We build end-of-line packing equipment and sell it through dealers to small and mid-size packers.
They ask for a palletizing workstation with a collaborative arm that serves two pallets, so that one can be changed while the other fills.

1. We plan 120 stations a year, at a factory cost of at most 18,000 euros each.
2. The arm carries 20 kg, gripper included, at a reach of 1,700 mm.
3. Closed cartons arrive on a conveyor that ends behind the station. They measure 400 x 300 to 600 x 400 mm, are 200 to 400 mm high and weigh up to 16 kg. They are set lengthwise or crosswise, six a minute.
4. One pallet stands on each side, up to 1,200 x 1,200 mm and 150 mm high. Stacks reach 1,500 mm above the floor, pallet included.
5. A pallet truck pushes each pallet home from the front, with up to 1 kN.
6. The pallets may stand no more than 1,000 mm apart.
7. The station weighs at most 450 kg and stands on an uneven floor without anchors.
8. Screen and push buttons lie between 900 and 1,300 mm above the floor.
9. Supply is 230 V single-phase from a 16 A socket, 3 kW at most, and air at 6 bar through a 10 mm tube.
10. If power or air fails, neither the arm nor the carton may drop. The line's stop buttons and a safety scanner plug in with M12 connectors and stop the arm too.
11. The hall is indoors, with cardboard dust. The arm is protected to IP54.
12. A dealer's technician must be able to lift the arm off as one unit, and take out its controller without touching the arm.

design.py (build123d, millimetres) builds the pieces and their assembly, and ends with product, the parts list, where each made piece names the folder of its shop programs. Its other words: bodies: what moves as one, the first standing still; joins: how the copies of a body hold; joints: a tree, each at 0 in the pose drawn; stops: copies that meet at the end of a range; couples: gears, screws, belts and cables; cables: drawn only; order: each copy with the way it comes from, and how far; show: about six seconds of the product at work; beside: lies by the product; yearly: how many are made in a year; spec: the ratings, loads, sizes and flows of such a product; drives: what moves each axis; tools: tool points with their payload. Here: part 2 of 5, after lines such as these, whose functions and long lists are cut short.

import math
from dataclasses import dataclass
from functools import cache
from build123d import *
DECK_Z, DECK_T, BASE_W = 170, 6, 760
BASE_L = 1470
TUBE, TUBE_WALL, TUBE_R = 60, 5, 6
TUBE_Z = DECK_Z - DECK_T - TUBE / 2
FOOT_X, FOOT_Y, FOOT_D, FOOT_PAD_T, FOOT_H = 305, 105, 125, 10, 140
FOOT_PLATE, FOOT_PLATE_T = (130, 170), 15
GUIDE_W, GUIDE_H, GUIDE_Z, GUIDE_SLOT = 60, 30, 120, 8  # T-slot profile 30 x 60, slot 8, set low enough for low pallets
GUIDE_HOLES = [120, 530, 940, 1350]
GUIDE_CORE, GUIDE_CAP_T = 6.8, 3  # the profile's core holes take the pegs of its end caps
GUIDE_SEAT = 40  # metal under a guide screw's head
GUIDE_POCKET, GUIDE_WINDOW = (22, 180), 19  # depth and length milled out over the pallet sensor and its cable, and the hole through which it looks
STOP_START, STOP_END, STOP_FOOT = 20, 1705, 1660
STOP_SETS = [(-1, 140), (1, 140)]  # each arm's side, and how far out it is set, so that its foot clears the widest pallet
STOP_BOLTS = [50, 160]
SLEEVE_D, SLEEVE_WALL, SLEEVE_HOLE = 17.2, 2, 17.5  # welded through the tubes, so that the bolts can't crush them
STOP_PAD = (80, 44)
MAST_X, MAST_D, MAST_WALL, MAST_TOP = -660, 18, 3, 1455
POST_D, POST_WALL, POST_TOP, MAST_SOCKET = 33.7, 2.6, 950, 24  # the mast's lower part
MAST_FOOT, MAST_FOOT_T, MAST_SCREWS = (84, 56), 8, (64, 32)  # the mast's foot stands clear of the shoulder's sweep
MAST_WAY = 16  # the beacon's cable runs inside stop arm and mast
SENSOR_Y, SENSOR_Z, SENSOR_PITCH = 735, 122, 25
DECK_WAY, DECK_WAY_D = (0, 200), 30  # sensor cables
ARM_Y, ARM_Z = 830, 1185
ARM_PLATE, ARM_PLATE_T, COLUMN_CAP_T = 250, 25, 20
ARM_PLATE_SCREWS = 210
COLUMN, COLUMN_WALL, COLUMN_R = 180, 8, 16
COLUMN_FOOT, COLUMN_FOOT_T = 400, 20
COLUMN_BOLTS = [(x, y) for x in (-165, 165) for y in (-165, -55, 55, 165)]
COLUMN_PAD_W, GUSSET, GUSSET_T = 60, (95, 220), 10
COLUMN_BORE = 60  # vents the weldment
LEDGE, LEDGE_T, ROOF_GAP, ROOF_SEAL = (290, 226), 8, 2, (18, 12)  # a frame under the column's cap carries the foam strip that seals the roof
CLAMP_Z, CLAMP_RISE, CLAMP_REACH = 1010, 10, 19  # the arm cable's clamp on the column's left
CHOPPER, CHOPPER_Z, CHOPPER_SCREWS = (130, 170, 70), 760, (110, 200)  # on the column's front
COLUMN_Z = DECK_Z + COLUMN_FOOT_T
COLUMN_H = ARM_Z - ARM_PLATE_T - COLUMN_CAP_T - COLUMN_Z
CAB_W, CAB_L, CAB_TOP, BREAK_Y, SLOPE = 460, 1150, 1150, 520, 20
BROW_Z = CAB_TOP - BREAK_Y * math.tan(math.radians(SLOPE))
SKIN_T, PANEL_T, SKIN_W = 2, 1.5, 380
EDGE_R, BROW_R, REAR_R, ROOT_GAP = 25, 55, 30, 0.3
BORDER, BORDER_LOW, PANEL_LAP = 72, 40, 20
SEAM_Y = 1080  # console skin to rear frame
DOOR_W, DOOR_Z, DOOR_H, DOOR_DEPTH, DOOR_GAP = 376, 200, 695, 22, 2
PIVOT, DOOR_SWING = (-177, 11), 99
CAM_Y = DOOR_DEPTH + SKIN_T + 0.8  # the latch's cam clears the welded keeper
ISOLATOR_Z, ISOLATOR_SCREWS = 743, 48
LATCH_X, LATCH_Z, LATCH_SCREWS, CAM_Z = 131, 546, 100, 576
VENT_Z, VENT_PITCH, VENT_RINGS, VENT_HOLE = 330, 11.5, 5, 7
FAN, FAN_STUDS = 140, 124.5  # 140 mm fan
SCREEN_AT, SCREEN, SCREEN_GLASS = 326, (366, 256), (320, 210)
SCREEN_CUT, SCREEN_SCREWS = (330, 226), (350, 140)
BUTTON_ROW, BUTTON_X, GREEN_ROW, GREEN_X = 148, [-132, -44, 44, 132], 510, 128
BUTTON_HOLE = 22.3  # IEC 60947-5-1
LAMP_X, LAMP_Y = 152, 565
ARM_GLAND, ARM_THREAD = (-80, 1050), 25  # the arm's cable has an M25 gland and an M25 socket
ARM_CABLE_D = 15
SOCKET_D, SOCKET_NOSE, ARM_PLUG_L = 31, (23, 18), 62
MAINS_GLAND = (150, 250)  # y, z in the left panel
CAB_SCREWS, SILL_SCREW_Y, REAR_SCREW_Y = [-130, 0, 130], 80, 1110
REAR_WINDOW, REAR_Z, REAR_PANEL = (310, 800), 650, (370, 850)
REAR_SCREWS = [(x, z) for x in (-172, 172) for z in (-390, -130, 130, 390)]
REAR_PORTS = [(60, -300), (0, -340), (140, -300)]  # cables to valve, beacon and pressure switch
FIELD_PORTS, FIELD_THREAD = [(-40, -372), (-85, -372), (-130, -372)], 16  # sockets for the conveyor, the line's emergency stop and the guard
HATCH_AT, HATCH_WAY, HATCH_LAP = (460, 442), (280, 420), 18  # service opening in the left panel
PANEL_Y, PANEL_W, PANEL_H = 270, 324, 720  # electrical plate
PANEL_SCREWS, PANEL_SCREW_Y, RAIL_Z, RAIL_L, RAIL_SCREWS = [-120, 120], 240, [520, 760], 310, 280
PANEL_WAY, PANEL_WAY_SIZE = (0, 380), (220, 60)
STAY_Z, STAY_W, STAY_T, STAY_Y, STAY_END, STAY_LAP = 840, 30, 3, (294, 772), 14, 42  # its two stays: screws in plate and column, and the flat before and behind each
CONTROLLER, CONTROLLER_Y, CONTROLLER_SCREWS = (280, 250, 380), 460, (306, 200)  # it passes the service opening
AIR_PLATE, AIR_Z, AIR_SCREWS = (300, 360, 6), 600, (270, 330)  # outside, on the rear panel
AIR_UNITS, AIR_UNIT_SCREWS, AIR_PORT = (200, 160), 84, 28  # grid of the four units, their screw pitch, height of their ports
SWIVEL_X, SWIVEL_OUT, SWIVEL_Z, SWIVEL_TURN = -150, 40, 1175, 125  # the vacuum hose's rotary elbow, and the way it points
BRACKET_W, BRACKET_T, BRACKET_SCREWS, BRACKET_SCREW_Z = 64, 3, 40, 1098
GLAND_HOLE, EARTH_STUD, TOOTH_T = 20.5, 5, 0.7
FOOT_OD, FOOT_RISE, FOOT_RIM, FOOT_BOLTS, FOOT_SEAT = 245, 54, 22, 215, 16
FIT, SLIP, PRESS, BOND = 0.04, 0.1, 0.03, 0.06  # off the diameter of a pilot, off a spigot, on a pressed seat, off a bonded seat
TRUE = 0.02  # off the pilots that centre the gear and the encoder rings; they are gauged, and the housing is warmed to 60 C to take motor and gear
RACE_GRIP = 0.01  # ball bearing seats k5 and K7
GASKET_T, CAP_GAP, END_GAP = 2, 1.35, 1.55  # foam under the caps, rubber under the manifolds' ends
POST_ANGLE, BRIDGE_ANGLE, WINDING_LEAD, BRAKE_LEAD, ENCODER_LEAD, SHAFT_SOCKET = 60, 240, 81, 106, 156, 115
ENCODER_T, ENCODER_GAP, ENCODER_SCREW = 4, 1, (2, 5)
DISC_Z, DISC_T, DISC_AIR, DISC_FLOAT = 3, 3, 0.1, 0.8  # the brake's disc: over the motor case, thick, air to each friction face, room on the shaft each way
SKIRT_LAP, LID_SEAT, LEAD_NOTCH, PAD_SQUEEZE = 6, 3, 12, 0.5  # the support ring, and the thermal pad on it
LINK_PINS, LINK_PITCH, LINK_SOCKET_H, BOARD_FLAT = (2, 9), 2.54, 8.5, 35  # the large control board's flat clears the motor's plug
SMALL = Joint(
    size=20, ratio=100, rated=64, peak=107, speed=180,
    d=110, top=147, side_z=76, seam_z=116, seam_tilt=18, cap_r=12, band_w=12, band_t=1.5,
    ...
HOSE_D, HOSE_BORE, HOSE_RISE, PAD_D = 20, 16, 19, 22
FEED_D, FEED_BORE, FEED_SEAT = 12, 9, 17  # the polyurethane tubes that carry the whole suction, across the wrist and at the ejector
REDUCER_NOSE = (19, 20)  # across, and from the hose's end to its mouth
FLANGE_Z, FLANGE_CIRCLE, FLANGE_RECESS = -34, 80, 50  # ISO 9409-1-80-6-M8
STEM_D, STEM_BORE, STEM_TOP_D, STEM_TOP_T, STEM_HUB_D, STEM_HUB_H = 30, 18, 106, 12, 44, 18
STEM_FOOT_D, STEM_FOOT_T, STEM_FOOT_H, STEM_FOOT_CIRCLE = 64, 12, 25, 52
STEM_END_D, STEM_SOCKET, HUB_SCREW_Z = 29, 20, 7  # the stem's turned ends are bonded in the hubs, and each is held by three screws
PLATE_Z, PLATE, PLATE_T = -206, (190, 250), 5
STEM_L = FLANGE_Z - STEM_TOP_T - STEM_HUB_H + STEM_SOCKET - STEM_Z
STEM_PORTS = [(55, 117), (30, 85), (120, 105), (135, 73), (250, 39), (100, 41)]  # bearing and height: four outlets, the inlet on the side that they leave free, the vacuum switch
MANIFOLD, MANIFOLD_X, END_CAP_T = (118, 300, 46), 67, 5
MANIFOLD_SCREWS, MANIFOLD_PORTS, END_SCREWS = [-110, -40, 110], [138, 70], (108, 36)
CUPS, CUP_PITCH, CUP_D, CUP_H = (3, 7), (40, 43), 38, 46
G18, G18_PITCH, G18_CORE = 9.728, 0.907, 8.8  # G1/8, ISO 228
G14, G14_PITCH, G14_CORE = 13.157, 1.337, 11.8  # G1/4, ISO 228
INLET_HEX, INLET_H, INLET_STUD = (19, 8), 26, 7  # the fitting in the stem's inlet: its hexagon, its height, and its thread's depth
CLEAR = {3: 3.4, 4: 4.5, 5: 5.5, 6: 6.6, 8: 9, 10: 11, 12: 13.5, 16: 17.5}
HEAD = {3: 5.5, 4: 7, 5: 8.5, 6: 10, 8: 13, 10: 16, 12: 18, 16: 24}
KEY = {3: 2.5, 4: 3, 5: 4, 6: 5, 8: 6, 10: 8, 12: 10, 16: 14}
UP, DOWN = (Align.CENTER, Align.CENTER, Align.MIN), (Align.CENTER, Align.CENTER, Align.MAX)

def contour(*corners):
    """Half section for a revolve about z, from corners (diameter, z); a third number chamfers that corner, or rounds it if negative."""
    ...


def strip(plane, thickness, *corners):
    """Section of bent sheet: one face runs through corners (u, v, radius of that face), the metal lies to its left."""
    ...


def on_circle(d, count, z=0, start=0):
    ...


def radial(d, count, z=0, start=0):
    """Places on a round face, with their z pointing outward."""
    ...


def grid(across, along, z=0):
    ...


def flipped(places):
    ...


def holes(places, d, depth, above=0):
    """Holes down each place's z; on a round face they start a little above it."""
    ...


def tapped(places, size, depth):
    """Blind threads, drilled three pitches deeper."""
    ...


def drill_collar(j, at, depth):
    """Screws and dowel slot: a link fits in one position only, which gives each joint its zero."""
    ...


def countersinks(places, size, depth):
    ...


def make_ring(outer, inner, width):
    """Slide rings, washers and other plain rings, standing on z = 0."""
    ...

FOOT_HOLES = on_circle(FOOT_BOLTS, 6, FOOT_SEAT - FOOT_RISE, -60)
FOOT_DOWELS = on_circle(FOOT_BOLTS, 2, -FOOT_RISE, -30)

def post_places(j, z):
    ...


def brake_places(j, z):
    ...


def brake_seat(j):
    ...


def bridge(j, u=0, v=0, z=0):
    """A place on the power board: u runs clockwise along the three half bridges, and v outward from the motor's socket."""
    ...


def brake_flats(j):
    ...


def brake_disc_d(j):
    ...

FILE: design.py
@cache
def make_brake(j):
    """Drawn released. Without current its springs press the armature on the disc, and the disc on the fixed face."""
    (outer, height, _), bore, z, room = j.brake, j.bearing[0] + 5, j.brake_z, brake_disc_d(j) + 1
    face, armature = j.disc_z - DISC_AIR, j.disc_z + DISC_T + DISC_AIR
    with BuildPart() as brake:
        revolve(contour((bore, z), (outer, z), (outer, z + height, 0.5), (bore, z + height), (bore, armature), (room, armature), (room, face), (bore, face)), Axis.Z)
        holes(brake_places(j, z + height), CLEAR[j.small_screw], height)
        holes(brake_places(j, z + height), HEAD[j.small_screw] + 0.5, z + height - brake_seat(j))
    return brake.part


@cache
def make_brake_disc(j):
    """It floats on the shaft's two flats, clear of the shoulder and the encoder ring: only the two friction faces stop it."""
    bore, z, top = j.bearing[0] - 1.5, j.disc_z, j.encoder_z - DISC_FLOAT
    with BuildPart() as disc:
        revolve(contour((0, z), (brake_disc_d(j), z), (brake_disc_d(j), z + DISC_T), (bore + 5, z + DISC_T), (bore + 5, top), (0, top)), Axis.Z)
        with BuildSketch(Plane.XY.offset(z)):
            Circle(bore / 2)
            Rectangle(bore, brake_flats(j), mode=Mode.INTERSECT)
        extrude(amount=top - z, mode=Mode.SUBTRACT)
    return disc.part


def encoder_rings(j):
    """Bore and outside of the rotor's ring, and of the output's."""
    return (j.bearing[0] - 3, j.bearing[0] + 17), (j.tube[0] + RACE_GRIP + TRUE, j.bearing[0] + 4)


def encoder_screw_place(d, z=0):
    return radial(d, 1, z + ENCODER_T / 2, 180)[0]


def encoder_screws(j):
    """Each ring's set screw, with its tip on the shaft or the tube."""
    return [encoder_screw_place(bore - TRUE + 2 * ENCODER_SCREW[1], z) for (bore, _), z in zip(encoder_rings(j), (j.encoder_z, j.track_z))]


@cache
def make_encoder_ring(bore, outer):
    with BuildPart() as ring:
        revolve(contour((bore, 0, 0.2), (outer, 0), (outer, ENCODER_T), (bore, ENCODER_T)), Axis.Z)
        holes([encoder_screw_place(outer)], ENCODER_SCREW[0], (outer - bore) / 2 + 0.5, 1)
    return ring.part


@cache
def make_read_head(j):
    """A hub with a step down to the rotor's ring, three arms whose tips are piloted in the support ring, and a tab for the lead."""
    thick, hub = j.support_z - j.head_z, j.bearing[0] + 18
    with BuildPart() as head:
        with BuildSketch():
            Circle(hub / 2)
            with PolarLocations(j.case_d / 4, 3, POST_ANGLE):
                Rectangle(j.case_d / 2, 2.5 * j.small_screw)
            Circle((j.case_d - 1 - FIT) / 2, mode=Mode.INTERSECT)
            Circle(j.tube[0] / 2 + 1, mode=Mode.SUBTRACT)
        extrude(amount=thick)
        with Locations((0, 0, j.track_z - j.head_z)):
            add(make_ring(hub, j.bearing[0] + 6, j.head_z - j.track_z))
        with Locations(Rot(0, 0, ENCODER_LEAD) * Pos(hub / 2 - 2, 0, thick)):
            Box(j.lead_r + 2 - hub / 2 + 2, 10, thick + 4, align=(Align.MIN, Align.CENTER, Align.MAX))
        holes(post_places(j, thick), CLEAR[j.small_screw], thick)
    return head.part


def pad_place(j):
    return bridge(j, 3, 0, j.lid_z - PAD_SQUEEZE / 2)


@cache
def make_thermal_pad(j):
    """It lies between the three half bridges and the support ring, and is drawn at its free thickness."""
    with BuildPart() as pad:
        Box(j.pad[1], j.pad[0], j.power_z - j.lid_z + PAD_SQUEEZE, align=UP)
    return pad.part


@cache
def make_large_motor_plug():
    """Upright socket with its plug in it, two rows of three contacts at 5.7; the latch is at -y."""
    with BuildPart() as plug:
        Box(17.8, 12.2, 14.8, align=UP)
        Box(17, 11.4, 23, align=UP)
        with Locations((0, -6.7, 10)):
            Box(5, 2.4, 12, align=UP)
    return plug.part


@cache
def make_small_motor_plug():
    """Side-entry socket with its plug in it, three contacts at 3.96; the wires leave toward +y."""
    with BuildPart() as plug:
        with Locations((0, -1.4)):
            Box(11.8, 10, 8.5, align=(Align.CENTER, Align.MIN, Align.MIN))
        with Locations((0, 8.6)):
            Box(11.8, 13.4, 10.5, align=(Align.CENTER, Align.MIN, Align.MIN))
    return plug.part


@cache
def make_link_header(gap):
    """Stacking header for boards that stand gap apart."""
    with BuildPart() as header:
        Box(LINK_PINS[0] * LINK_PITCH, LINK_PINS[1] * LINK_PITCH, gap - LINK_SOCKET_H - 0.5, align=UP)
        with GridLocations(LINK_PITCH, LINK_PITCH, *LINK_PINS):
            Box(0.64, 0.64, gap - 3, align=UP)
    return header.part


@cache
def make_link_socket():
    """It hangs under z = 0."""
    with BuildPart() as socket:
        Box(LINK_PINS[0] * LINK_PITCH, LINK_PINS[1] * LINK_PITCH, LINK_SOCKET_H, align=DOWN)
        with Locations((0, 0, -2)), GridLocations(LINK_PITCH, LINK_PITCH, *LINK_PINS):
            Box(1, 1, LINK_SOCKET_H, align=DOWN, mode=Mode.SUBTRACT)
    return socket.part


def post_studs(j):
    """Length of the threaded stud under each of the three standoffs."""
    return (j.small_screw + 3, 10, 6)


@cache
def make_standoff(j, level):
    size, length = j.small_screw, j.posts[level]
    with BuildPart() as post:
        with BuildSketch():
            RegularPolygon(HEAD[size] / 2, 6, major_radius=False)
        extrude(amount=length)
        Cylinder(size / 2, post_studs(j)[level], align=DOWN)
        holes([Pos(0, 0, length)], size, min(7, length - 0.6))
    return post.part


# ================================================================ standard parts
def hex_socket(z, key, depth):
    extrude(Plane.XY.offset(z) * hexagon(key), -depth, mode=Mode.SUBTRACT)


@cache
def hexagon(across):
    with BuildSketch() as sketch:
        RegularPolygon(across / 2, 6, major_radius=False)
    return sketch.sketch


def shank(size, length):
    return [(0, -length), (size, -length, min(0.1 * size, 0.6))]


@cache
def make_cap_screw(size, length):
    with BuildPart() as screw:
        revolve(contour(*shank(size, length), (size, 0), (HEAD[size], 0), (HEAD[size], size, size / 12), (0, size)), Axis.Z)
        hex_socket(size, KEY[size], 0.55 * size)
    return screw.part


@cache
def make_sunk_screw(size, length):
    with BuildPart() as screw:
        revolve(contour(*shank(size, length), (size, -0.62 * size), (2.24 * size, 0), (0, 0)), Axis.Z)
        hex_socket(0, {4: 2.5, 5: 3, 6: 4, 12: 8}[size], 0.44 * size)
    return screw.part


@cache
def make_button_screw(size, length):
    head, high = {3: 5.7, 4: 7.6, 5: 9.5, 6: 10.5}[size], 0.55 * size
    with BuildPart() as screw:
        revolve(contour(*shank(size, length), (size, 0), (head, 0), (head, 0.15 * high), (0.9 * head, 0.4 * high), (0.45 * head, high), (0, high)), Axis.Z)
        hex_socket(high, {3: 2, 4: 2.5, 5: 3, 6: 4}[size] * 0.9, 0.6 * high)
    return screw.part


@cache
def make_set_screw(size, length):
    with BuildPart() as screw:
        revolve(contour(*shank(size, length), (size, 0), (0, 0)), Axis.Z)
        hex_socket(0, 0.45 * size, 0.75 * size)
    return screw.part


@cache
def make_nut(size, across, height):
    with BuildPart() as nut:
        extrude(hexagon(across), height)
        Hole(size / 2)
    return nut.part


@cache
def make_pin(d, length, dowel=True):
    """Dowels and clinch studs, from z = 0 up."""
    with BuildPart() as pin:
        revolve(contour((0, 0), (d, 0, d / 10 if dowel else 0.05), (d, length, d / 10), (0, length)), Axis.Z)
    return pin.part


@cache
def make_clinch_nut():
    with BuildPart() as nut:
        revolve(contour((5, -0.9), (6.4, -0.9), (6.4, 0), (8.7, 0), (8.7, 2), (5, 2)), Axis.Z)
    return nut.part


@cache
def make_shoulder_screw(d, size, length):
    """ISO 7379 with a shoulder 4 long, whose end is at z = 0."""
    with BuildPart() as screw:
        revolve(contour(*shank(size, length), (size, 0), (d, 0), (d, 4), (HEAD[d], 4), (HEAD[d], 4 + d / 2 + 1, 0.4), (0, 4 + d / 2 + 1)), Axis.Z)
        hex_socket(4 + d / 2 + 1, d / 2, 2.5)
    return screw.part


@cache
def make_gland(size, bore):
    """Cable gland with a thread of 1.5 pitch (EN 62444); bore is what passes."""
    with BuildPart() as gland:
        revolve(contour((0, -12), (size, -12), (size, 6), (size + 3, 6), (size + 3, 24, -3), (0, 24)), Axis.Z)
        extrude(hexagon(1.2 * size), 4)
        Hole(bore / 2)
    return gland.part


def socket_key(play=0, mode=Mode.ADD):
    """The nose of the arm's socket, with the key that lets the plug on one way only."""
    nose, high = SOCKET_NOSE
    Cylinder((nose + play) / 2, high + play, align=UP, mode=mode)
    with Locations((nose / 2, 0)):
        Box(3 + play, 3 + play, high + play, align=UP, mode=mode)


@cache
def make_arm_socket():
    """It is screwed into the arm's foot, which its shell earths."""
    with BuildPart() as socket:
        revolve(contour((0, -12), (ARM_THREAD, -12, 0.8), (ARM_THREAD, 0), (SOCKET_D, 0), (SOCKET_D, 3, 0.5), (0, 3)), Axis.Z)
        socket_key()
    return socket.part


@cache
def make_arm_plug():
    """Locking ring, body and cable nut; z = 0 is the socket's seat."""
    with BuildPart() as plug:
        revolve(contour((0, 3), (SOCKET_D, 3, 0.5), (SOCKET_D, 32, 1), (SOCKET_D - 4, 32), (SOCKET_D - 4, 48, 1), (ARM_CABLE_D + 8, 48), (ARM_CABLE_D + 8, ARM_PLUG_L, -3), (0, ARM_PLUG_L)), Axis.Z)
        socket_key(SLIP, Mode.SUBTRACT)
    return plug.part


@cache
def make_cable_clamp():
    """Cushioned P-clip with its screw at the origin; the cable runs along x."""
    with BuildPart() as clamp:
        with Locations((0, 7)):
            Box(14, CLAMP_REACH + 7, 2, align=(Align.CENTER, Align.MAX, Align.MIN))
        with Locations((0, -CLAMP_REACH, CLAMP_RISE)):
            Cylinder(CLAMP_RISE - 0.2, 14, rotation=(0, 90, 0))
            Cylinder(ARM_CABLE_D / 2, 14, rotation=(0, 90, 0), mode=Mode.SUBTRACT)
        holes([Pos(0, 0, 2)], CLEAR[5], 2)
    return clamp.part


@cache
def make_field_socket():
    """M12 panel socket (IEC 61076-2-101) with an M16 x 1.5 stud."""
    with BuildPart() as socket:
        revolve(contour((0, -10), (FIELD_THREAD, -10, 0.8), (FIELD_THREAD, 0), (15, 0), (15, 14, 0.5), (12, 14), (12, 6), (0, 6)), Axis.Z)
        extrude(hexagon(19), 4)
    return socket.part


@cache
def make_hose_holder():
    """A ring for the hose on a foot; the hose runs along x, and the screw goes in through the ring's crown."""
    with BuildPart() as holder:
        Cylinder(10, 12, align=UP)
        with Locations((0, 0, HOSE_RISE)):
            Cylinder(HOSE_D / 2 + 3, 16, rotation=(0, 90, 0))
            Cylinder(HOSE_D / 2 + 0.3, 24, rotation=(0, 90, 0), mode=Mode.SUBTRACT)
        holes([Pos(0, 0, 40)], 10, 37)
        holes([Pos(0, 0, 3)], CLEAR[5], 3)
    return holder.part


# ================================================================ tool flange and vacuum head
FLANGE_HOLES = flipped(on_circle(FLANGE_CIRCLE, 6, FLANGE_Z, 30))
FLANGE_DOWEL = flipped(on_circle(FLANGE_CIRCLE, 1, FLANGE_Z))
TOOL_SOCKET = radial(SMALL.collar_d, 1, -17, 120)
STEM_HOLES = [Rot(0, 0, a) * Pos(STEM_D / 2, 0, z) * Rot(0, 90, 0) for a, z in STEM_PORTS]
*STEM_OUTLETS, STEM_INLET, SWITCH_PORT = STEM_HOLES
STEM_SCREWS = flipped(on_circle(STEM_FOOT_CIRCLE, 6))
HUB_ROWS = [STEM_SOCKET - HUB_SCREW_Z, STEM_L - STEM_SOCKET + HUB_SCREW_Z]  # heights of the hubs' screws on the stem
STEM_THREADS = [place for z in HUB_ROWS for place in radial(STEM_END_D - BOND, 3, z)]
FOOT_HUB_SCREWS, TOP_HUB_SCREWS = radial(STEM_HUB_D, 3, STEM_FOOT_H - HUB_SCREW_Z), radial(STEM_HUB_D, 3, HUB_SCREW_Z - STEM_TOP_T - STEM_HUB_H)
CUP_PLACES = [Pos((i - (CUPS[0] - 1) / 2) * CUP_PITCH[0], (k - (CUPS[1] - 1) / 2) * CUP_PITCH[1], -MANIFOLD[2] / 2) for i in range(CUPS[0]) for k in range(CUPS[1])]
MANIFOLD_ENDS = [Rot(0, 0, turn) * Pos(0, MANIFOLD[1] / 2, 0) * Rot(-90, 0, 0) for turn in (0, 180)]
MANIFOLD_WALL, MANIFOLD_BOSS = 2.5, 9
MANIFOLD_PAD, MANIFOLD_RIB = (13, 5), (12, 12.5)  # metal for the cups' threads, and for the ports and blind screw holes


@cache
def make_tool_flange():
    j = SMALL
    with BuildPart() as flange:
        revolve(contour((0, FLANGE_Z + 6), (FLANGE_RECESS, FLANGE_Z + 6), (FLANGE_RECESS, FLANGE_Z, 0.5), (j.collar_d, FLANGE_Z, 1), (j.collar_d, j.half, 0.3), (j.spigot, j.half, 0.6), (j.spigot, -j.half),
                        (64, -j.half), (64, FLANGE_Z + 11), (0, FLANGE_Z + 11)), Axis.Z)
        drill_collar(j, Location(), j.wall + 2)
        tapped(FLANGE_HOLES, 8, 17)
        holes(FLANGE_DOWEL, 8, 10)
        holes(TOOL_SOCKET, 8, 23, 1)
    return flange.part


@cache
def make_stem_top():
    """Its top face is z = 0."""
    low, pilot = -STEM_TOP_T - STEM_HUB_H, FLANGE_RECESS - FIT
    with BuildPart() as top:
        revolve(contour((0, 4), (pilot, 4, 0.8), (pilot, 0), (STEM_TOP_D, 0, 0.5), (STEM_TOP_D, -STEM_TOP_T, 1), (STEM_HUB_D, -STEM_TOP_T), (STEM_HUB_D, low, 1), (STEM_END_D, low, 0.5),
                        (STEM_END_D, low + STEM_SOCKET), (0, low + STEM_SOCKET)), Axis.Z)
        countersinks(TOP_HUB_SCREWS, 4, (STEM_HUB_D - STEM_END_D) / 2 + 1)
        holes(flipped(on_circle(FLANGE_CIRCLE, 6, -STEM_TOP_T, 30)), CLEAR[8], STEM_TOP_T)
        holes(flipped(on_circle(FLANGE_CIRCLE, 6, -STEM_TOP_T, 30)), HEAD[8] + 1, 8.5)
        holes(on_circle(FLANGE_CIRCLE, 1), 8.1, STEM_TOP_T)
    return top.part


@cache
def make_stem():
    end, land = STEM_END_D - BOND, STEM_SOCKET + 0.5
    with BuildPart() as stem:
        revolve(contour((STEM_BORE, 0), (end, 0, 0.5), (end, land), (STEM_D, land + 2), (STEM_D, STEM_L - land - 2), (end, STEM_L - land), (end, STEM_L, 0.5), (STEM_BORE, STEM_L)), Axis.Z)
        holes(STEM_THREADS, 4, STEM_D / 2 - 5, 1)
        holes([*STEM_OUTLETS, SWITCH_PORT], G18, STEM_D / 2 - 5, 1)
        holes([STEM_INLET], G14, STEM_D / 2 - 5, 1)
    return stem.part


@cache
def make_stem_foot():
    with BuildPart() as foot:
        revolve(contour((0, 0), (STEM_FOOT_D, 0, 0.5), (STEM_FOOT_D, STEM_FOOT_T, 1), (STEM_HUB_D, STEM_FOOT_T), (STEM_HUB_D, STEM_FOOT_H, 1), (STEM_END_D, STEM_FOOT_H, 0.5),
                        (STEM_END_D, STEM_FOOT_H - STEM_SOCKET), (0, STEM_FOOT_H - STEM_SOCKET)), Axis.Z)
        countersinks(FOOT_HUB_SCREWS, 4, (STEM_HUB_D - STEM_END_D) / 2 + 1)
        holes(STEM_SCREWS, 6, STEM_FOOT_T)
    return foot.part


@cache
def make_head_plate():
    with BuildPart() as plate:
        with BuildSketch():
            RectangleRounded(*PLATE, 10)
            with GridLocations(0, 150, 1, 2):
                RectangleRounded(106, 76, 10, mode=Mode.SUBTRACT)
            with Locations(*[(x, y) for x in (-MANIFOLD_X, MANIFOLD_X) for y in MANIFOLD_SCREWS]):
                Circle(CLEAR[5] / 2, mode=Mode.SUBTRACT)
            with Locations(*[(x, MANIFOLD_PORTS[1]) for x in (-MANIFOLD_X, MANIFOLD_X)]):
                Circle(9, mode=Mode.SUBTRACT)
        extrude(amount=PLATE_T)
        countersinks(STEM_SCREWS, 6, PLATE_T)
    return plate.part


@cache
def manifold_section():
    w, _, h = MANIFOLD
    with BuildSketch() as room:
        Rectangle(w - 2 * MANIFOLD_WALL, h - 2 * MANIFOLD_WALL)
        with Locations(*[(place.position.X, -h / 2) for place in CUP_PLACES[::CUPS[1]]]):
            Rectangle(MANIFOLD_PAD[0], 2 * MANIFOLD_PAD[1], mode=Mode.SUBTRACT)
        with Locations(*grid(w, h)):
            Rectangle(2 * MANIFOLD_BOSS, 2 * MANIFOLD_BOSS, mode=Mode.SUBTRACT)
        with Locations((0, h / 2)):
            Rectangle(MANIFOLD_RIB[0], 2 * MANIFOLD_RIB[1], mode=Mode.SUBTRACT)
        fillet(room.vertices(), 1)
    with BuildSketch() as sketch:
        RectangleRounded(w, h, 3)
        add(room.sketch, mode=Mode.SUBTRACT)
    return sketch.sketch


@cache
def make_manifold():
    top = MANIFOLD[2] / 2
    with BuildPart() as manifold:
        extrude(Plane.XZ * manifold_section(), MANIFOLD[1] / 2, both=True)
        holes(flipped(CUP_PLACES), G18, MANIFOLD_PAD[1])
        tapped([Pos(0, y, top) for y in MANIFOLD_SCREWS], 5, 8.2)
        holes([Pos(0, y, top) for y in MANIFOLD_PORTS], G18, MANIFOLD_RIB[1])
        tapped([end * place for end in MANIFOLD_ENDS for place in grid(*END_SCREWS)], 4, 8)
    return manifold.part


@cache
def make_end_cap():
    with BuildPart() as cap:
        with BuildSketch():
            RectangleRounded(MANIFOLD[0], MANIFOLD[2], 3)
        extrude(amount=END_CAP_T)
        holes(grid(*END_SCREWS, END_CAP_T), CLEAR[4], END_CAP_T)
    return cap.part


@cache
def make_end_gasket():
    with BuildPart() as gasket:
        with BuildSketch():
            RectangleRounded(MANIFOLD[0], MANIFOLD[2], 3)
            RectangleRounded(MANIFOLD[0] - 2 * MANIFOLD_BOSS, MANIFOLD[2] - 2 * MANIFOLD_BOSS, 3, mode=Mode.SUBTRACT)
            with Locations(*grid(*END_SCREWS)):
                Circle(CLEAR[4] / 2, mode=Mode.SUBTRACT)
        extrude(amount=GASKET_T)
    return gasket.part

@cache
def make_cup():
    """Bellows cup with two and a half folds on a G1/8 nipple."""
    d, waist = CUP_D, CUP_D - 12
    with BuildPart() as cup:
        revolve(contour((3, 5), (G18, 5), (G18, 0), (20, 0), (20, -6), (d - 2, -11, -1.2), (waist, -18, -1.5), (d, -25, -1.2), (waist, -32, -1.5), (d - 1, -38), (d, -CUP_H), (d - 3, -CUP_H), (d - 5, -39),
                        (waist - 4, -32), (d - 6, -25), (waist - 4, -18), (waist - 2, -12), (3, -8)), Axis.Z)
    return cup.part


@cache
def make_hose_reducer():
    """Its sleeve grips the hose, whose end is at z = 0; the wrist's tube is pushed into its nose."""
    nose, mouth = REDUCER_NOSE
    with BuildPart() as reducer:
        revolve(contour((HOSE_D, -16), (HOSE_D + 3, -16, 0.5), (HOSE_D + 3, 4, 1.5), (nose, 4), (nose, mouth, 0.5), (FEED_BORE, mouth), (FEED_BORE, 0), (HOSE_D, 0)), Axis.Z)
        holes([Pos(0, 0, mouth)], FEED_D + SLIP, FEED_SEAT)
    return reducer.part


@cache
def make_fitting():
    """Straight push-in fitting for 8 mm tube; its taper R1/8 thread seals in the G1/8 port."""
    with BuildPart() as fitting:
        extrude(hexagon(13), 6)
        revolve(contour((0, -5), (G18, -5), (G18, 6), (13, 6), (13, 16), (14, 16), (14, 18), (0, 18)), Axis.Z)
        Hole(3)
        holes([Pos(0, 0, 18)], 8.1, 12)
    return fitting.part


@cache
def make_inlet_fitting():
    """Straight push-in fitting for the wrist's tube, with that tube's bore right through; its taper R1/4 thread seals in the G1/4 port."""
    flats, height = INLET_HEX
    with BuildPart() as fitting:
        extrude(hexagon(flats), height)
        revolve(contour((0, -INLET_STUD), (G14, -INLET_STUD), (G14, height), (flats - 1, height), (flats - 1, INLET_H, 0.5), (0, INLET_H)), Axis.Z)
        Hole(FEED_BORE / 2)
        holes([Pos(0, 0, INLET_H)], FEED_D + SLIP, FEED_SEAT)
    return fitting.part


@cache
def make_plug_in(thread, d, length):
    """A round part that screws into a wall: the tool socket, the vacuum switch."""
    with BuildPart() as part:
        revolve(contour((0, -6), (thread, -6), (thread, 0), (d, 0), (d, length, 1), (0, length)), Axis.Z)
    return part.part


# ================================================================ base and column
FEET = [(x, y) for y in (FOOT_Y, BASE_L - FOOT_Y) for x in (-FOOT_X, FOOT_X)]
RAIL_THREADS = [Pos(y - BASE_L / 2, -TUBE / 2, GUIDE_Z - TUBE_Z) * Rot(90, 0, 0) for y in GUIDE_HOLES]
SENSOR_THREADS = [Pos(x, -TUBE / 2, SENSOR_Z - TUBE_Z) * Rot(90, 0, 0) for x in (-SENSOR_PITCH / 2, SENSOR_PITCH / 2)]
STOP_BOLT_X = [side * (x + out) for side, out in STOP_SETS for x in STOP_BOLTS]
REAR_BOLT_HOLES = [Pos(-x, -TUBE / 2, 0) * Rot(90, 0, 0) for x in STOP_BOLT_X]
STOP_BOLT_HOLES = [Pos(x, -TUBE / 2, 0) * Rot(90, 0, 0) for x in STOP_BOLTS]
MAST_SEAT = Pos(-MAST_X - STOP_SETS[0][1], 0, TUBE / 2)  # on the left stop arm
MAST_THREADS = [MAST_SEAT * place for place in grid(*MAST_SCREWS)]
MAST_BORE, POST_Z = MAST_D - 2 * MAST_WALL, TUBE_Z + TUBE / 2 + MAST_FOOT_T
CABINET_THREADS = [(x, y) for y in (SILL_SCREW_Y, REAR_SCREW_Y) for x in CAB_SCREWS]
PLATE_THREADS = [(x, PANEL_SCREW_Y) for x in PANEL_SCREWS]
DECK_EARTH = (70, 170)
CONTROLLER_THREADS = [(p.position.X, CONTROLLER_Y + p.position.Y) for p in grid(*CONTROLLER_SCREWS)]
COLUMN_FRONT = Pos(0, -COLUMN / 2, -COLUMN_Z) * Rot(90, 0, 0)  # on the column: z to the front, y the height over the floor
CHOPPER_THREADS = [COLUMN_FRONT * Pos(0, CHOPPER_Z) * place for place in grid(*CHOPPER_SCREWS)]
COLUMN_SIDES = [Rot(0, 0, 90 * side) * COLUMN_FRONT for side in (-1, 1)]
STAY_THREADS = [face * Pos(side * (STAY_Y[1] - ARM_Y), STAY_Z) for side, face in zip((-1, 1), COLUMN_SIDES)]
CLAMP_THREAD = COLUMN_SIDES[0] * Pos(0, CLAMP_Z + CLAMP_REACH)


@cache
def box_section(size, wall, radius):
    with BuildSketch() as sketch:
        RectangleRounded(size, size, radius)
        RectangleRounded(size - 2 * wall, size - 2 * wall, radius - wall, mode=Mode.SUBTRACT)
    return sketch.sketch


@cache
def make_frame_tube(length, mitred):
    """Square tube along x; a mitred one has its long face at -y."""
    with BuildPart() as tube:
        extrude(Plane.YZ * box_section(TUBE, TUBE_WALL, TUBE_R), length / 2, both=True)
        for side in (-1, 1) if mitred else ():
            split(bisect_by=Plane((side * (length - TUBE) / 2, 0, 0), z_dir=(side, 1, 0)), keep=Keep.BOTTOM)
    return tube.part


@cache
def make_rail():
    with BuildPart() as rail:
        add(make_frame_tube(BASE_L, True))
        holes(RAIL_THREADS, 5, TUBE_WALL)
        holes(SENSOR_THREADS, 4, TUBE_WALL)
    return rail.part


def make_front_member():
    return make_frame_tube(BASE_W, True)


def make_cross_member():
    return make_frame_tube(BASE_W - 2 * TUBE, False)


@cache
def make_rear_member():
    with BuildPart() as member:
        add(make_frame_tube(BASE_W, True))
        holes(REAR_BOLT_HOLES, SLEEVE_HOLE, TUBE)
    return member.part


@cache
def make_stop_arm():
    with BuildPart() as arm:
        extrude(Plane.YZ.offset(STOP_START) * box_section(TUBE, TUBE_WALL, TUBE_R), STOP_END - STOP_START)
        holes(STOP_BOLT_HOLES, SLEEVE_HOLE, TUBE)
        holes(flipped([Pos(STOP_FOOT, 0, -TUBE / 2)]), 18, TUBE_WALL)
        holes(MAST_THREADS, 5, TUBE_WALL)
        holes([MAST_SEAT], MAST_WAY, TUBE_WALL)
    return arm.part


def make_sleeve():
    return make_ring(SLEEVE_D, SLEEVE_D - 2 * SLEEVE_WALL, TUBE)


@cache
def make_tube_plug():
    with BuildPart() as plug:
        with BuildSketch():
            RectangleRounded(TUBE, TUBE, TUBE_R)
        extrude(amount=4)
        extrude(box_section(TUBE - 2 * TUBE_WALL, 2, 3), -16)
    return plug.part


def flat_plate(size, thickness, corner, *drilled, centre=(0, 0)):
    """A rectangle with round corners on z = 0; each of drilled is a diameter and its places."""
    with BuildPart() as plate:
        with BuildSketch():
            with Locations(centre):
                RectangleRounded(*size, corner)
            for d, places in drilled:
                with Locations(*places):
                    Circle(d / 2, mode=Mode.SUBTRACT)
        extrude(amount=thickness)
    return plate.part


@cache
def make_deck():
    return flat_plate((BASE_W, BASE_L), DECK_T, 3, (22, FEET), (CLEAR[16], [(x, ARM_Y + y) for x, y in COLUMN_BOLTS]), (6, CABINET_THREADS + PLATE_THREADS + CONTROLLER_THREADS + [DECK_EARTH]),
                      (DECK_WAY_D, [DECK_WAY]), centre=(0, BASE_L / 2))


@cache
def make_foot_plate():
    return flat_plate(FOOT_PLATE, FOOT_PLATE_T, 8, (16, [(0, 0)]))


@cache
def make_stop_pad():
    return flat_plate(STOP_PAD, FOOT_PLATE_T, 8, (16, [(0, 0)]))


@cache
def make_column_pad():
    return flat_plate((COLUMN_PAD_W, COLUMN_FOOT), COLUMN_FOOT_T, 3, (16, [(0, y) for x, y in COLUMN_BOLTS if x > 0]))


@cache
def make_column_foot():
    return flat_plate((COLUMN_FOOT, COLUMN_FOOT), COLUMN_FOOT_T, 15, (18, COLUMN_BOLTS), (COLUMN_BORE, [(0, 0)]))


@cache
def make_column_cap():
    return flat_plate((ARM_PLATE, ARM_PLATE), COLUMN_CAP_T, 4, (12, grid(ARM_PLATE_SCREWS, ARM_PLATE_SCREWS)), (COLUMN_BORE, [(0, 0)]))


@cache
def make_roof_ledge():
    """Welded tight all round under the column's cap."""
    with BuildPart() as ledge:
        with BuildSketch():
            RectangleRounded(LEDGE[0], LEDGE[0], 20)
            RectangleRounded(LEDGE[1], LEDGE[1], 6, mode=Mode.SUBTRACT)
        extrude(amount=LEDGE_T)
    return ledge.part


@cache
def make_roof_seal():
    """It lies on the ledge, close round the cap, and the roof squeezes it by a third. Drawn at its free height."""
    width, high = ROOF_SEAL
    with BuildPart() as seal:
        extrude(box_section(ARM_PLATE + 2 * width, width, width + 4), high)
    return seal.part


@cache
def make_column():
    with BuildPart() as column:
        extrude(box_section(COLUMN, COLUMN_WALL, COLUMN_R), COLUMN_H)
        holes(CHOPPER_THREADS, 6, COLUMN_WALL)
        holes([*STAY_THREADS, CLAMP_THREAD], 5, COLUMN_WALL)
    return column.part


@cache
def make_gusset():
    with BuildPart() as gusset:
        with BuildSketch():
            Polygon((0, 12), (12, 0), (GUSSET[0], 0), (GUSSET[0], 15), (15, GUSSET[1]), (0, GUSSET[1]), align=None)
        extrude(amount=GUSSET_T)
    return gusset.part


@cache
def make_arm_plate():
    """Its top face is z = 0."""
    with BuildPart() as plate:
        with BuildSketch():
            RectangleRounded(ARM_PLATE, ARM_PLATE, 4)
        extrude(amount=-ARM_PLATE_T)
        countersinks(grid(ARM_PLATE_SCREWS, ARM_PLATE_SCREWS), 12, ARM_PLATE_T)
        holes([Pos(0, 0, FOOT_RISE - FOOT_SEAT) * place for place in FOOT_HOLES], 12, ARM_PLATE_T)
        holes([Pos(0, 0, FOOT_RISE) * place for place in FOOT_DOWELS], 8, 12)
    return plate.part


@cache
def guide_section():
    neck = GUIDE_SLOT / 2
    slot = [(-neck, 1), (-neck, -2), (-8, -2), (-8, -4), (-3.5, -9), (3.5, -9), (8, -4), (8, -2), (neck, -2), (neck, 1)]
    with BuildSketch() as sketch:
        RectangleRounded(GUIDE_W, GUIDE_H, 2)
        with Locations(*[Rot(0, 0, turn) * Pos(x, GUIDE_H / 2) for turn in (0, 180) for x in (-GUIDE_H / 2, GUIDE_H / 2)], *[Rot(0, 0, turn) * Pos(0, GUIDE_W / 2) for turn in (90, 270)]):
            Polygon(*slot, align=None, mode=Mode.SUBTRACT)
        with GridLocations(GUIDE_H, 0, 2, 1):
            Circle(GUIDE_CORE / 2, mode=Mode.SUBTRACT)
        RectangleRounded(9, GUIDE_H - 5, 2, mode=Mode.SUBTRACT)
    return sketch.sketch


GUIDE_BORES = [Pos(GUIDE_W / 2, y - BASE_L / 2, 0) * Rot(0, 90, 0) for y in GUIDE_HOLES]


@cache
def make_guide():
    with BuildPart() as guide:
        extrude(Plane.XZ * guide_section(), BASE_L / 2, both=True)
        holes(GUIDE_BORES, CLEAR[5], GUIDE_W)
        holes(GUIDE_BORES, HEAD[5] + 1.5, GUIDE_W - GUIDE_SEAT)
        with Locations((-GUIDE_W / 2, 0, 0)):
            Box(2 * GUIDE_POCKET[0], GUIDE_POCKET[1], GUIDE_H + 2, mode=Mode.SUBTRACT)
        holes([Pos(GUIDE_W / 2, 0, SENSOR_Z - GUIDE_Z) * Rot(0, 90, 0)], GUIDE_WINDOW, GUIDE_W)
    return guide.part


@cache
def make_guide_cap():
    with BuildPart() as cap:
        with BuildSketch():
            RectangleRounded(GUIDE_W, GUIDE_H, 2)
        extrude(amount=GUIDE_CAP_T)
        fillet(cap.edges().group_by(Axis.Z)[-1], 1)
        with GridLocations(GUIDE_H, 0, 2, 1):
            Cylinder(GUIDE_CORE / 2 + 0.04, 8, align=DOWN)
    return cap.part


@cache
def make_foot():
    with BuildPart() as foot:
        revolve(contour((0, FOOT_PAD_T), (FOOT_D, FOOT_PAD_T), (FOOT_D, FOOT_PAD_T + 4), (FOOT_D - 30, FOOT_PAD_T + 14, -12), (34, FOOT_PAD_T + 22), (16, FOOT_PAD_T + 22), (16, FOOT_H, 1), (0, FOOT_H)), Axis.Z)
        extrude(Plane.XY.offset(FOOT_PAD_T + 22) * hexagon(24), 14)
    return foot.part


@cache
def make_foot_pad():
    with BuildPart() as pad:
        revolve(contour((0, 0), (FOOT_D + 2, 0, -3), (FOOT_D + 2, FOOT_PAD_T, -2), (0, FOOT_PAD_T)), Axis.Z)
    return pad.part


@cache
def make_pallet_sensor():
    with BuildPart() as sensor:
        Box(38, 20, 14, align=UP)
        with Locations((0, 0, 14)):
            Cylinder(6, 2, align=UP)
        holes([Pos(x, 0, 14) for x in (-SENSOR_PITCH / 2, SENSOR_PITCH / 2)], CLEAR[4], 14)
    return sensor.part


@cache
def make_mast_foot():
    return flat_plate(MAST_FOOT, MAST_FOOT_T, 6, (MAST_WAY + 8, [(0, 0)]), (CLEAR[5], grid(*MAST_SCREWS)))


@cache
def make_mast_bush():
    with BuildPart() as bush:
        revolve(contour((MAST_BORE, 2, 0.8), (MAST_WAY + 4, 2), (MAST_WAY + 4, 0), (MAST_WAY, 0), (MAST_WAY, -8, 0.8), (MAST_BORE, -8, 0.8)), Axis.Z)
    return bush.part


def make_mast_post():
    return make_ring(POST_D, POST_D - 2 * POST_WALL, POST_TOP - POST_Z)


@cache
def make_mast_reducer():
    """It plugs the post's end, which is at z = 0, and has a socket for the mast."""
    plug = POST_D - 2 * POST_WALL - 0.5
    with BuildPart() as reducer:
        revolve(contour((MAST_BORE, -12), (plug, -12, 1), (plug, 0), (POST_D, 0), (POST_D, MAST_SOCKET, 3), (MAST_D + 0.3, MAST_SOCKET, 0.5), (MAST_D + 0.3, 0), (MAST_BORE, 0)), Axis.Z)
    return reducer.part


def make_mast():
    return make_ring(MAST_D, MAST_BORE, MAST_TOP - POST_TOP)


@cache
def make_beacon_base():
    """The mast's end is at z = 0; the knob clamps it."""
    with BuildPart() as base:
        revolve(contour((MAST_D, -30), (30, -30), (44, -18), (44, 28), (0, 28), (0, 0), (MAST_D, 0)), Axis.Z)
        with Locations(Pos(0, 0, 20) * Rot(0, 90, 0)):
            Cylinder(5, 56)
            with Locations((0, 0, 26)):
                Cylinder(9, 12, align=UP)
    return base.part


@cache
def make_beacon_lens():
    with BuildPart() as lens:
        revolve(contour((0, 28), (46, 28), (44, 72, -7), (0, 72)), Axis.Z)
    return lens.part


# ================================================================ cabinet
CONSOLE = Pos(0, 0, BROW_Z) * Rot(SLOPE, 0, 0)  # y up the slope, z out of it
DOOR = Rot(90, 0, 0)  # y up, z out of the door
REAR = Pos(0, CAB_L, REAR_Z) * Rot(90, 0, 0) * Rot(0, 180, 0)  # y up, z out of the rear
SIDES = [Pos(side * CAB_W / 2, 0, 0) * Location(Plane.YZ) for side in (-1, 1)]  # x to the rear, y up, z to the right
LINTEL_Z, SILL_Z = DOOR_Z + DOOR_H + DOOR_GAP, DOOR_Z - DOOR_GAP
BUTTONS = [CONSOLE * Pos(x, BUTTON_ROW) for x in BUTTON_X] + [CONSOLE * Pos(x, GREEN_ROW) for x in (-GREEN_X, GREEN_X)]
LAMPS = [Pos(x, LAMP_Y, CAB_TOP) for x in (-LAMP_X, LAMP_X)]
SCREEN_PLACE = CONSOLE * Pos(0, SCREEN_AT)
ROOF_GLAND = Pos(*ARM_GLAND, CAB_TOP)
CLINCH_HOLE = 6.4
DOOR_EARTH, FRAME_EARTH, PLATE_EARTH, SIDE_EARTH, REAR_EARTH = (-140, 560), (800, 1110), (135, 640), (930, 1088), (-120, 340)
HATCH_EARTH = (100, 170)
HATCH_SCREWS = [(x * (HATCH_WAY[0] + HATCH_LAP) / 2, y * (HATCH_WAY[1] - HATCH_LAP) / 2) for x in (-1, 1) for y in (-1, 0, 1)]
AIR_PLACE = Pos(0, AIR_Z - REAR_Z)  # on the rear panel
STAY_NUTS = [Pos(side * PANEL_W / 2, STAY_Z, PANEL_Y - STAY_Y[0]) * Rot(0, 90 * side, 0) for side in (-1, 1)]  # on the electrical plate
BRACKET = Pos(SWIVEL_X, CAB_L, SWIVEL_Z)
BRACKET_HOLES = [Pos(side * BRACKET_SCREWS / 2, BRACKET_T, BRACKET_SCREW_Z - SWIVEL_Z) * Rot(-90, 0, 0) for side in (-1, 1)]
BRACKET_NUTS = [BRACKET * place * Pos(0, 0, -BRACKET_T) for place in BRACKET_HOLES]


def profile(inset, low):
    """The cabinet's side outline drawn in by inset, from the rear's foot over the top to the front's."""
    slope = math.radians(SLOPE)
    return [(CAB_L - inset, low), (CAB_L - inset, CAB_TOP - inset), (BREAK_Y + inset * math.tan(slope / 2), CAB_TOP - inset), (inset, BROW_Z - inset * math.tan(math.pi / 4 - slope / 2)), (inset, low)]


CORNERS = [(REAR_R, 90, 45), (BROW_R, SLOPE, 90 + SLOPE / 2), (BROW_R, 90 - SLOPE, 135 + SLOPE / 2)]  # rear, break, brow: radius, angle, and the way it faces


def panel_studs():
    low, rear, crest, brow, _ = (Vector(*p) for p in profile(BORDER - PANEL_LAP / 2, DECK_Z + BORDER_LOW - PANEL_LAP / 2))
    front = Vector(brow.X, low.Y)
    return [(round(p.X), round(p.Y)) for p in (low + (0, 40), (low + rear) / 2, rear - (40, 0), crest + (40, 0), brow - (0, 40), (brow + front) / 2 - (0, 80), front + (40, 0), (front + low) / 2)]


def flange(start, end, normal, thickness, radius, leg):
    """A flange folded back from the edge start to end of a sheet's outer face, which lies left of that edge, seen along -normal."""
    way = Vector(end) - Vector(start)
    plane = Plane(start, x_dir=way.normalized().cross(normal), z_dir=-way)
    extrude(strip(plane, thickness, (radius, -leg), (radius, 0, radius), (-1, 0)), way.length, dir=way.normalized())


@cache
def make_right_frame():
    """Its outer face is z = 0."""
    points = [Vector(*p) for p in profile(EDGE_R, DECK_Z)]
    backs = [0, *[(radius - EDGE_R) * math.tan(math.radians(angle / 2)) for radius, angle, _ in CORNERS], 0]
    with BuildPart() as frame:
        with BuildSketch() as face:
            Polygon(*profile(EDGE_R, DECK_Z), align=None)
            for point, (radius, *_) in zip(points[1:], CORNERS):
                fillet(face.vertices().sort_by_distance(point)[0], radius - EDGE_R)
            Polygon(*profile(BORDER, DECK_Z + BORDER_LOW), align=None, mode=Mode.SUBTRACT)
            with Locations(*panel_studs(), FRAME_EARTH):
                Circle(2.5, mode=Mode.SUBTRACT)
        extrude(amount=-SKIN_T)
        for a, b, back_a, back_b in zip(points, points[1:], backs, backs[1:]):
            way = (b - a).normalized()
            flange(a + way * back_a, b - way * back_b, Vector(0, 0, 1), SKIN_T, EDGE_R, (CAB_W - SKIN_W) / 2)
    return frame.part


@cache
def make_left_frame():
    with BuildPart() as frame:
        add(mirror(make_right_frame(), Plane.XY, mode=Mode.PRIVATE))
    return frame.part


@cache
def make_corner(radius, angle):
    """Closes the rounded edge between two flanges of a side frame. It faces +x, and its seam with the skin is at z = 0."""
    high, out = (CAB_W - SKIN_W) / 2, radius - EDGE_R
    with BuildPart() as corner:
        with BuildSketch(Plane.XZ.rotated((0, 0, -angle / 2))):
            with BuildLine():
                outer = CenterArc((out, high - EDGE_R), EDGE_R, 0, 90)
                inner = CenterArc((out, high - EDGE_R), EDGE_R - SKIN_T, 0, 90)
                Line(outer @ 1, inner @ 1)
                Polyline(inner @ 0, (radius - SKIN_T, ROOT_GAP), (radius, ROOT_GAP), outer @ 0)
            make_face()
        revolve(axis=Axis.Z, revolution_arc=angle)
    return corner.part


def corner_places(k):
    radius, _, facing = CORNERS[k]
    y, z = profile(radius, DECK_Z)[k + 1]
    return [Pos(side * SKIN_W / 2, y, z) * Location(Plane.YZ) * Rot(0, 0, facing) * Rot(90 - 90 * side, 0, 0) for side in (-1, 1)]


@cache
def make_console_skin():
    with BuildPart() as skin:
        extrude(strip(Plane.YZ, SKIN_T, (SEAM_Y, CAB_TOP), (BREAK_Y, CAB_TOP, BROW_R), (0, BROW_Z, BROW_R), (0, LINTEL_Z, 2 * SKIN_T), (DOOR_DEPTH, LINTEL_Z)), SKIN_W / 2, both=True)
        with Locations(SCREEN_PLACE):
            Box(*SCREEN_CUT, 3 * SKIN_T, mode=Mode.SUBTRACT)
        with Locations((0, ARM_Y, CAB_TOP)):
            Box(ARM_PLATE + 2 * ROOF_GAP, ARM_PLATE + 2 * ROOF_GAP, 3 * SKIN_T, mode=Mode.SUBTRACT)
        holes([SCREEN_PLACE * place for place in grid(*SCREEN_SCREWS)], CLEAR[4], SKIN_T)
        holes(BUTTONS + LAMPS, BUTTON_HOLE, SKIN_T)
        holes([ROOF_GLAND], ARM_THREAD + 0.5, SKIN_T)
        holes([Pos(*PIVOT, LINTEL_Z + SKIN_T)], CLINCH_HOLE, SKIN_T)
    return skin.part


@cache
def make_rear_frame():
    with BuildPart() as frame:
        extrude(strip(Plane.YZ, SKIN_T, (REAR_SCREW_Y - 15, DECK_Z), (CAB_L, DECK_Z, 2 * SKIN_T), (CAB_L, CAB_TOP, REAR_R), (SEAM_Y, CAB_TOP)), SKIN_W / 2, both=True)
        with BuildSketch(Plane(REAR)):
            RectangleRounded(*REAR_WINDOW, 10)
        extrude(amount=-SKIN_T, mode=Mode.SUBTRACT)
        holes([REAR * Pos(*place) for place in REAR_SCREWS] + BRACKET_NUTS, CLINCH_HOLE, SKIN_T)
        holes([Pos(x, REAR_SCREW_Y, DECK_Z + SKIN_T) for x in CAB_SCREWS], 8, SKIN_T)
    return frame.part


@cache
def make_sill():
    """It laps behind the flanges of the side frames."""
    with BuildPart() as sill:
        extrude(strip(Plane.YZ, SKIN_T, (DOOR_DEPTH, SILL_Z), (SKIN_T, SILL_Z, 2 * SKIN_T), (SKIN_T, DECK_Z, 2 * SKIN_T), (SILL_SCREW_Y + 15, DECK_Z)), CAB_W / 2 - EDGE_R, both=True)
        holes([Pos(*PIVOT, SILL_Z)], CLINCH_HOLE, SKIN_T)
        holes([Pos(x, SILL_SCREW_Y, DECK_Z + SKIN_T) for x in CAB_SCREWS], 8, SKIN_T)
    return sill.part


@cache
def make_keeper():
    """The door shuts against its front, and the latch's cam catches behind it."""
    inside = CAB_W / 2 - SKIN_T
    with BuildPart() as keeper:
        extrude(strip(Plane.XY, SKIN_T, (DOOR_W / 2 - 8, DOOR_DEPTH), (inside, DOOR_DEPTH, 2 * SKIN_T), (inside, BORDER - PANEL_LAP - 4)), 30, both=True)
    return keeper.part


@cache
def make_side_panel(left):
    with BuildPart() as panel:
        with BuildSketch() as face:
            Polygon(*profile(BORDER - PANEL_LAP, DECK_Z + BORDER_LOW - PANEL_LAP), align=None)
            fillet(face.vertices(), 4)
            with Locations(*panel_studs()):
                Circle(3, mode=Mode.SUBTRACT)
            with Locations(SIDE_EARTH):
                Circle(EARTH_STUD / 2, mode=Mode.SUBTRACT)
            if left:
                with Locations(MAINS_GLAND):
                    Circle(GLAND_HOLE / 2, mode=Mode.SUBTRACT)
                with Locations(HATCH_AT):
                    RectangleRounded(*HATCH_WAY, 10, mode=Mode.SUBTRACT)
                    with Locations(*HATCH_SCREWS):
                        Circle(CLINCH_HOLE / 2, mode=Mode.SUBTRACT)
        extrude(amount=PANEL_T)
    return panel.part


@cache
def make_hatch():
    """Behind it the controller's plugs and fuses are reached, and the controller slides out."""
    return flat_plate([side + 2 * HATCH_LAP for side in HATCH_WAY], PANEL_T, 6, (6, HATCH_SCREWS), (EARTH_STUD, [HATCH_EARTH]))


@cache
def make_rear_panel():
    with BuildPart() as panel:
        add(flat_plate(REAR_PANEL, PANEL_T, 6, (6, REAR_SCREWS), (EARTH_STUD, [REAR_EARTH]), (GLAND_HOLE, REAR_PORTS), (FIELD_THREAD + 0.5, FIELD_PORTS),
                       (CLINCH_HOLE, [AIR_PLACE * place for place in grid(*AIR_SCREWS)])))
        with BuildSketch():
            with Locations((40, 240)), GridLocations(90, 14, 2, 8):  # air outlet
                SlotOverall(76, 5)
        extrude(amount=PANEL_T, mode=Mode.SUBTRACT)
    return panel.part


@cache
def make_door():
    """Its outer face is z = 0."""
    radius = 2 * PANEL_T
    right, low, high = DOOR_W / 2 - radius, DOOR_Z + radius, DOOR_Z + DOOR_H - radius
    points = [(right, low, 0), (right, high, 0), (-right, high, 0), (-right, low, 0)]
    with BuildPart() as door:
        with BuildSketch():
            Polygon(*[p[:2] for p in points], align=None)
            with Locations((0, VENT_Z)):
                for k in range(VENT_RINGS + 1):
                    with PolarLocations(k * VENT_PITCH, max(6 * k, 1)):
                        Circle(VENT_HOLE / 2, mode=Mode.SUBTRACT)
                with GridLocations(FAN_STUDS, FAN_STUDS, 2, 2):
                    Circle(2, mode=Mode.SUBTRACT)
            with Locations((0, ISOLATOR_Z)):
                Circle(6, mode=Mode.SUBTRACT)
                with GridLocations(0, ISOLATOR_SCREWS, 1, 2):
                    Circle(CLEAR[4] / 2, mode=Mode.SUBTRACT)
            with Locations((LATCH_X, LATCH_Z)):
                RectangleRounded(22.5, 86.5, 2, mode=Mode.SUBTRACT)
                with GridLocations(0, LATCH_SCREWS, 1, 2):
                    Circle(CLEAR[4] / 2, mode=Mode.SUBTRACT)
            with Locations(DOOR_EARTH):
                Circle(EARTH_STUD / 2, mode=Mode.SUBTRACT)
        extrude(amount=-PANEL_T)
        for a, b in zip(points, points[1:] + points[:1]):
            flange(a, b, Vector(0, 0, 1), PANEL_T, radius, DOOR_DEPTH)
        holes([Pos(PIVOT[0], DOOR_Z + DOOR_H, -PIVOT[1]) * Rot(-90, 0, 0)], 6.3, DOOR_H)
    return door.part


@cache
def make_latch_cam():
    reach = DOOR_W / 2 + 14 - LATCH_X
    with BuildPart() as cam:
        with BuildSketch():
            with Locations((reach / 2 - 5, 0)):
                SlotOverall(reach + 10, 20)
            Rectangle(8.2, 8.2, mode=Mode.SUBTRACT)
        extrude(amount=3)
    return cam.part


@cache
def make_electric_plate():
    """Its front face is z = 0, and y is the height over the floor."""
    radius = 2 * SKIN_T
    right, low, high = PANEL_W / 2 - radius, DECK_Z + radius, DECK_Z + PANEL_H
    with BuildPart() as plate:
        with BuildSketch():
            Polygon((right, low), (right, high), (-right, high), (-right, low), align=None)
            with Locations(*[(x, z) for z in RAIL_Z for x in (-RAIL_SCREWS / 2, RAIL_SCREWS / 2)]):
                Circle(CLINCH_HOLE / 2, mode=Mode.SUBTRACT)
            with Locations(PANEL_WAY):
                SlotOverall(*PANEL_WAY_SIZE, mode=Mode.SUBTRACT)
            with Locations(PLATE_EARTH):
                Circle(EARTH_STUD / 2, mode=Mode.SUBTRACT)
        extrude(amount=-SKIN_T)
        flange((right, low + 4, 0), (right, high, 0), Vector(0, 0, 1), SKIN_T, radius, 40)
        flange((-right, high, 0), (-right, low + 4, 0), Vector(0, 0, 1), SKIN_T, radius, 40)
        flange((right, low, -SKIN_T), (-right, low, -SKIN_T), Vector(0, 0, -1), SKIN_T, radius, PANEL_Y - PANEL_SCREW_Y + 17)
        holes([Pos(x, DECK_Z + SKIN_T, PANEL_Y - PANEL_SCREW_Y) * Rot(-90, 0, 0) for x in PANEL_SCREWS], 8, SKIN_T)
        holes(STAY_NUTS, CLINCH_HOLE, SKIN_T)
    return plate.part


@cache
def make_plate_stay():
    """It ties the top of the electrical plate's flange to the column's side; the slot takes up the scatter of the weldments."""
    (front, rear), flange_x, column_x = STAY_Y, PANEL_W / 2, COLUMN / 2
    with BuildPart() as stay:
        extrude(strip(Plane.XY, STAY_T, (column_x, rear + STAY_END), (column_x, rear - STAY_LAP, 2 * STAY_T), (flange_x, front + STAY_LAP, STAY_T), (flange_x, front - STAY_END)), STAY_W / 2, both=True)
        holes([Pos(flange_x + STAY_T, front) * Rot(0, 90, 0)], CLEAR[5], STAY_T)
        with BuildSketch(Plane.YZ.offset(column_x)):
            with Locations((rear, 0)):
                SlotCenterToCenter(5, CLEAR[5])
        extrude(amount=STAY_T, mode=Mode.SUBTRACT)
    return stay.part


@cache
def make_hose_bracket():
    """It carries the hose's swivel behind the roof, above its edge and under the shoulder's sweep. z = 0 is its top, and y = 0 the rear frame."""
    with BuildPart() as bracket:
        extrude(strip(Plane.YZ, BRACKET_T, (SWIVEL_OUT + 24, 0), (0, 0, 2 * BRACKET_T), (0, BRACKET_SCREW_Z - SWIVEL_Z - 18)), BRACKET_W / 2, both=True)
        holes([Pos(0, SWIVEL_OUT)], GLAND_HOLE, BRACKET_T)
        holes(BRACKET_HOLES, 6, BRACKET_T)
    return bracket.part


AIR_UNIT_PLACES = grid(*AIR_UNITS, AIR_PLATE[2])  # vacuum filter, ejector, filter regulator, valve
AIR_UNIT_THREADS = [place * Pos(x, 0) for place in AIR_UNIT_PLACES for x in (-AIR_UNIT_SCREWS / 2, AIR_UNIT_SCREWS / 2)]


@cache
def make_air_plate():
    return flat_plate(AIR_PLATE[:2], AIR_PLATE[2], 8, (6, grid(*AIR_SCREWS)), (4, [tuple(p.position)[:2] for p in AIR_UNIT_THREADS]))


# ---------------------------------------------------------------- bought parts of the cabinet
@cache
def make_screen():
    with BuildPart() as screen:
        with BuildSketch():
            RectangleRounded(*SCREEN, 6)
        extrude(amount=8)
        chamfer(screen.edges().group_by(Axis.Z)[-1], 2)
        Box(SCREEN_CUT[0] - 2, SCREEN_CUT[1] - 2, 45, align=DOWN)
        with Locations((0, 0, 8)):
            Box(SCREEN_GLASS[0] + 3, SCREEN_GLASS[1] + 3, 3, align=DOWN, mode=Mode.SUBTRACT)
        holes(flipped(grid(*SCREEN_SCREWS)), 4, 7)
    return screen.part


@cache
def make_screen_glass():
    with BuildPart() as glass:
        Box(*SCREEN_GLASS, 2, align=UP)
    return glass.part


def panel_stem():
    """The M22 stem and the terminal block of a panel device."""
    return [(0, -48), (19, -48), (19, -22), (22, -22), (22, 0)]


@cache
def make_button():
    with BuildPart() as button:
        revolve(contour(*panel_stem(), (29, 0), (28, 3), (23, 3), (23, 4.5, -1), (0, 4.5)), Axis.Z)
    return button.part


@cache
def make_stop_button():
    with BuildPart() as button:
        revolve(contour(*panel_stem(), (30, 0), (29, 24), (20, 24), (20, 30), (40, 32), (40, 44, -7), (0, 46)), Axis.Z)
    return button.part


@cache
def make_lamp():
    with BuildPart() as lamp:
        revolve(contour(*panel_stem(), (54, 0), (54, 14), (0, 14)), Axis.Z)
    return lamp.part


@cache
def make_lamp_lens():
    with BuildPart() as lens:
        revolve(contour((0, 14), (58, 14), (56, 28, -9), (0, 31)), Axis.Z)
    return lens.part


@cache
def make_isolator_knob():
    with BuildPart() as knob:
        with BuildSketch():
            RectangleRounded(62, 66, 6)
        extrude(amount=10)
        Cylinder(25, 20, align=UP)
        with BuildSketch():
            SlotOverall(60, 14, rotation=90)
        extrude(amount=36)
        Cylinder(5, PANEL_T + 6, align=DOWN)
        holes(flipped([Pos(0, y) for y in (-ISOLATOR_SCREWS / 2, ISOLATOR_SCREWS / 2)]), 4, 9)
    return knob.part


@cache
def make_isolator_switch():
    """z points into the cabinet."""
    with BuildPart() as switch:
        Box(54, 60, 2.5, align=UP)
        Box(54, 36, 58, align=UP)
        holes(flipped([Pos()]), 10.1, 7)
        holes([Pos(0, y, 2.5) for y in (-ISOLATOR_SCREWS / 2, ISOLATOR_SCREWS / 2)], CLEAR[4], 2.5)
    return switch.part

@cache
def make_latch_case():
    with BuildPart() as case:
        with BuildSketch():
            RectangleRounded(30, 118, 9)
        extrude(amount=6)
        with BuildSketch():
            RectangleRounded(22, 86, 2)
        extrude(amount=0.2 - CAM_Y)
        holes([Pos(0, CAM_Z - LATCH_Z, 6)], 12.1, 40)
        holes(flipped([Pos(0, y) for y in (-LATCH_SCREWS / 2, LATCH_SCREWS / 2)]), 4, 5.5)
    return case.part
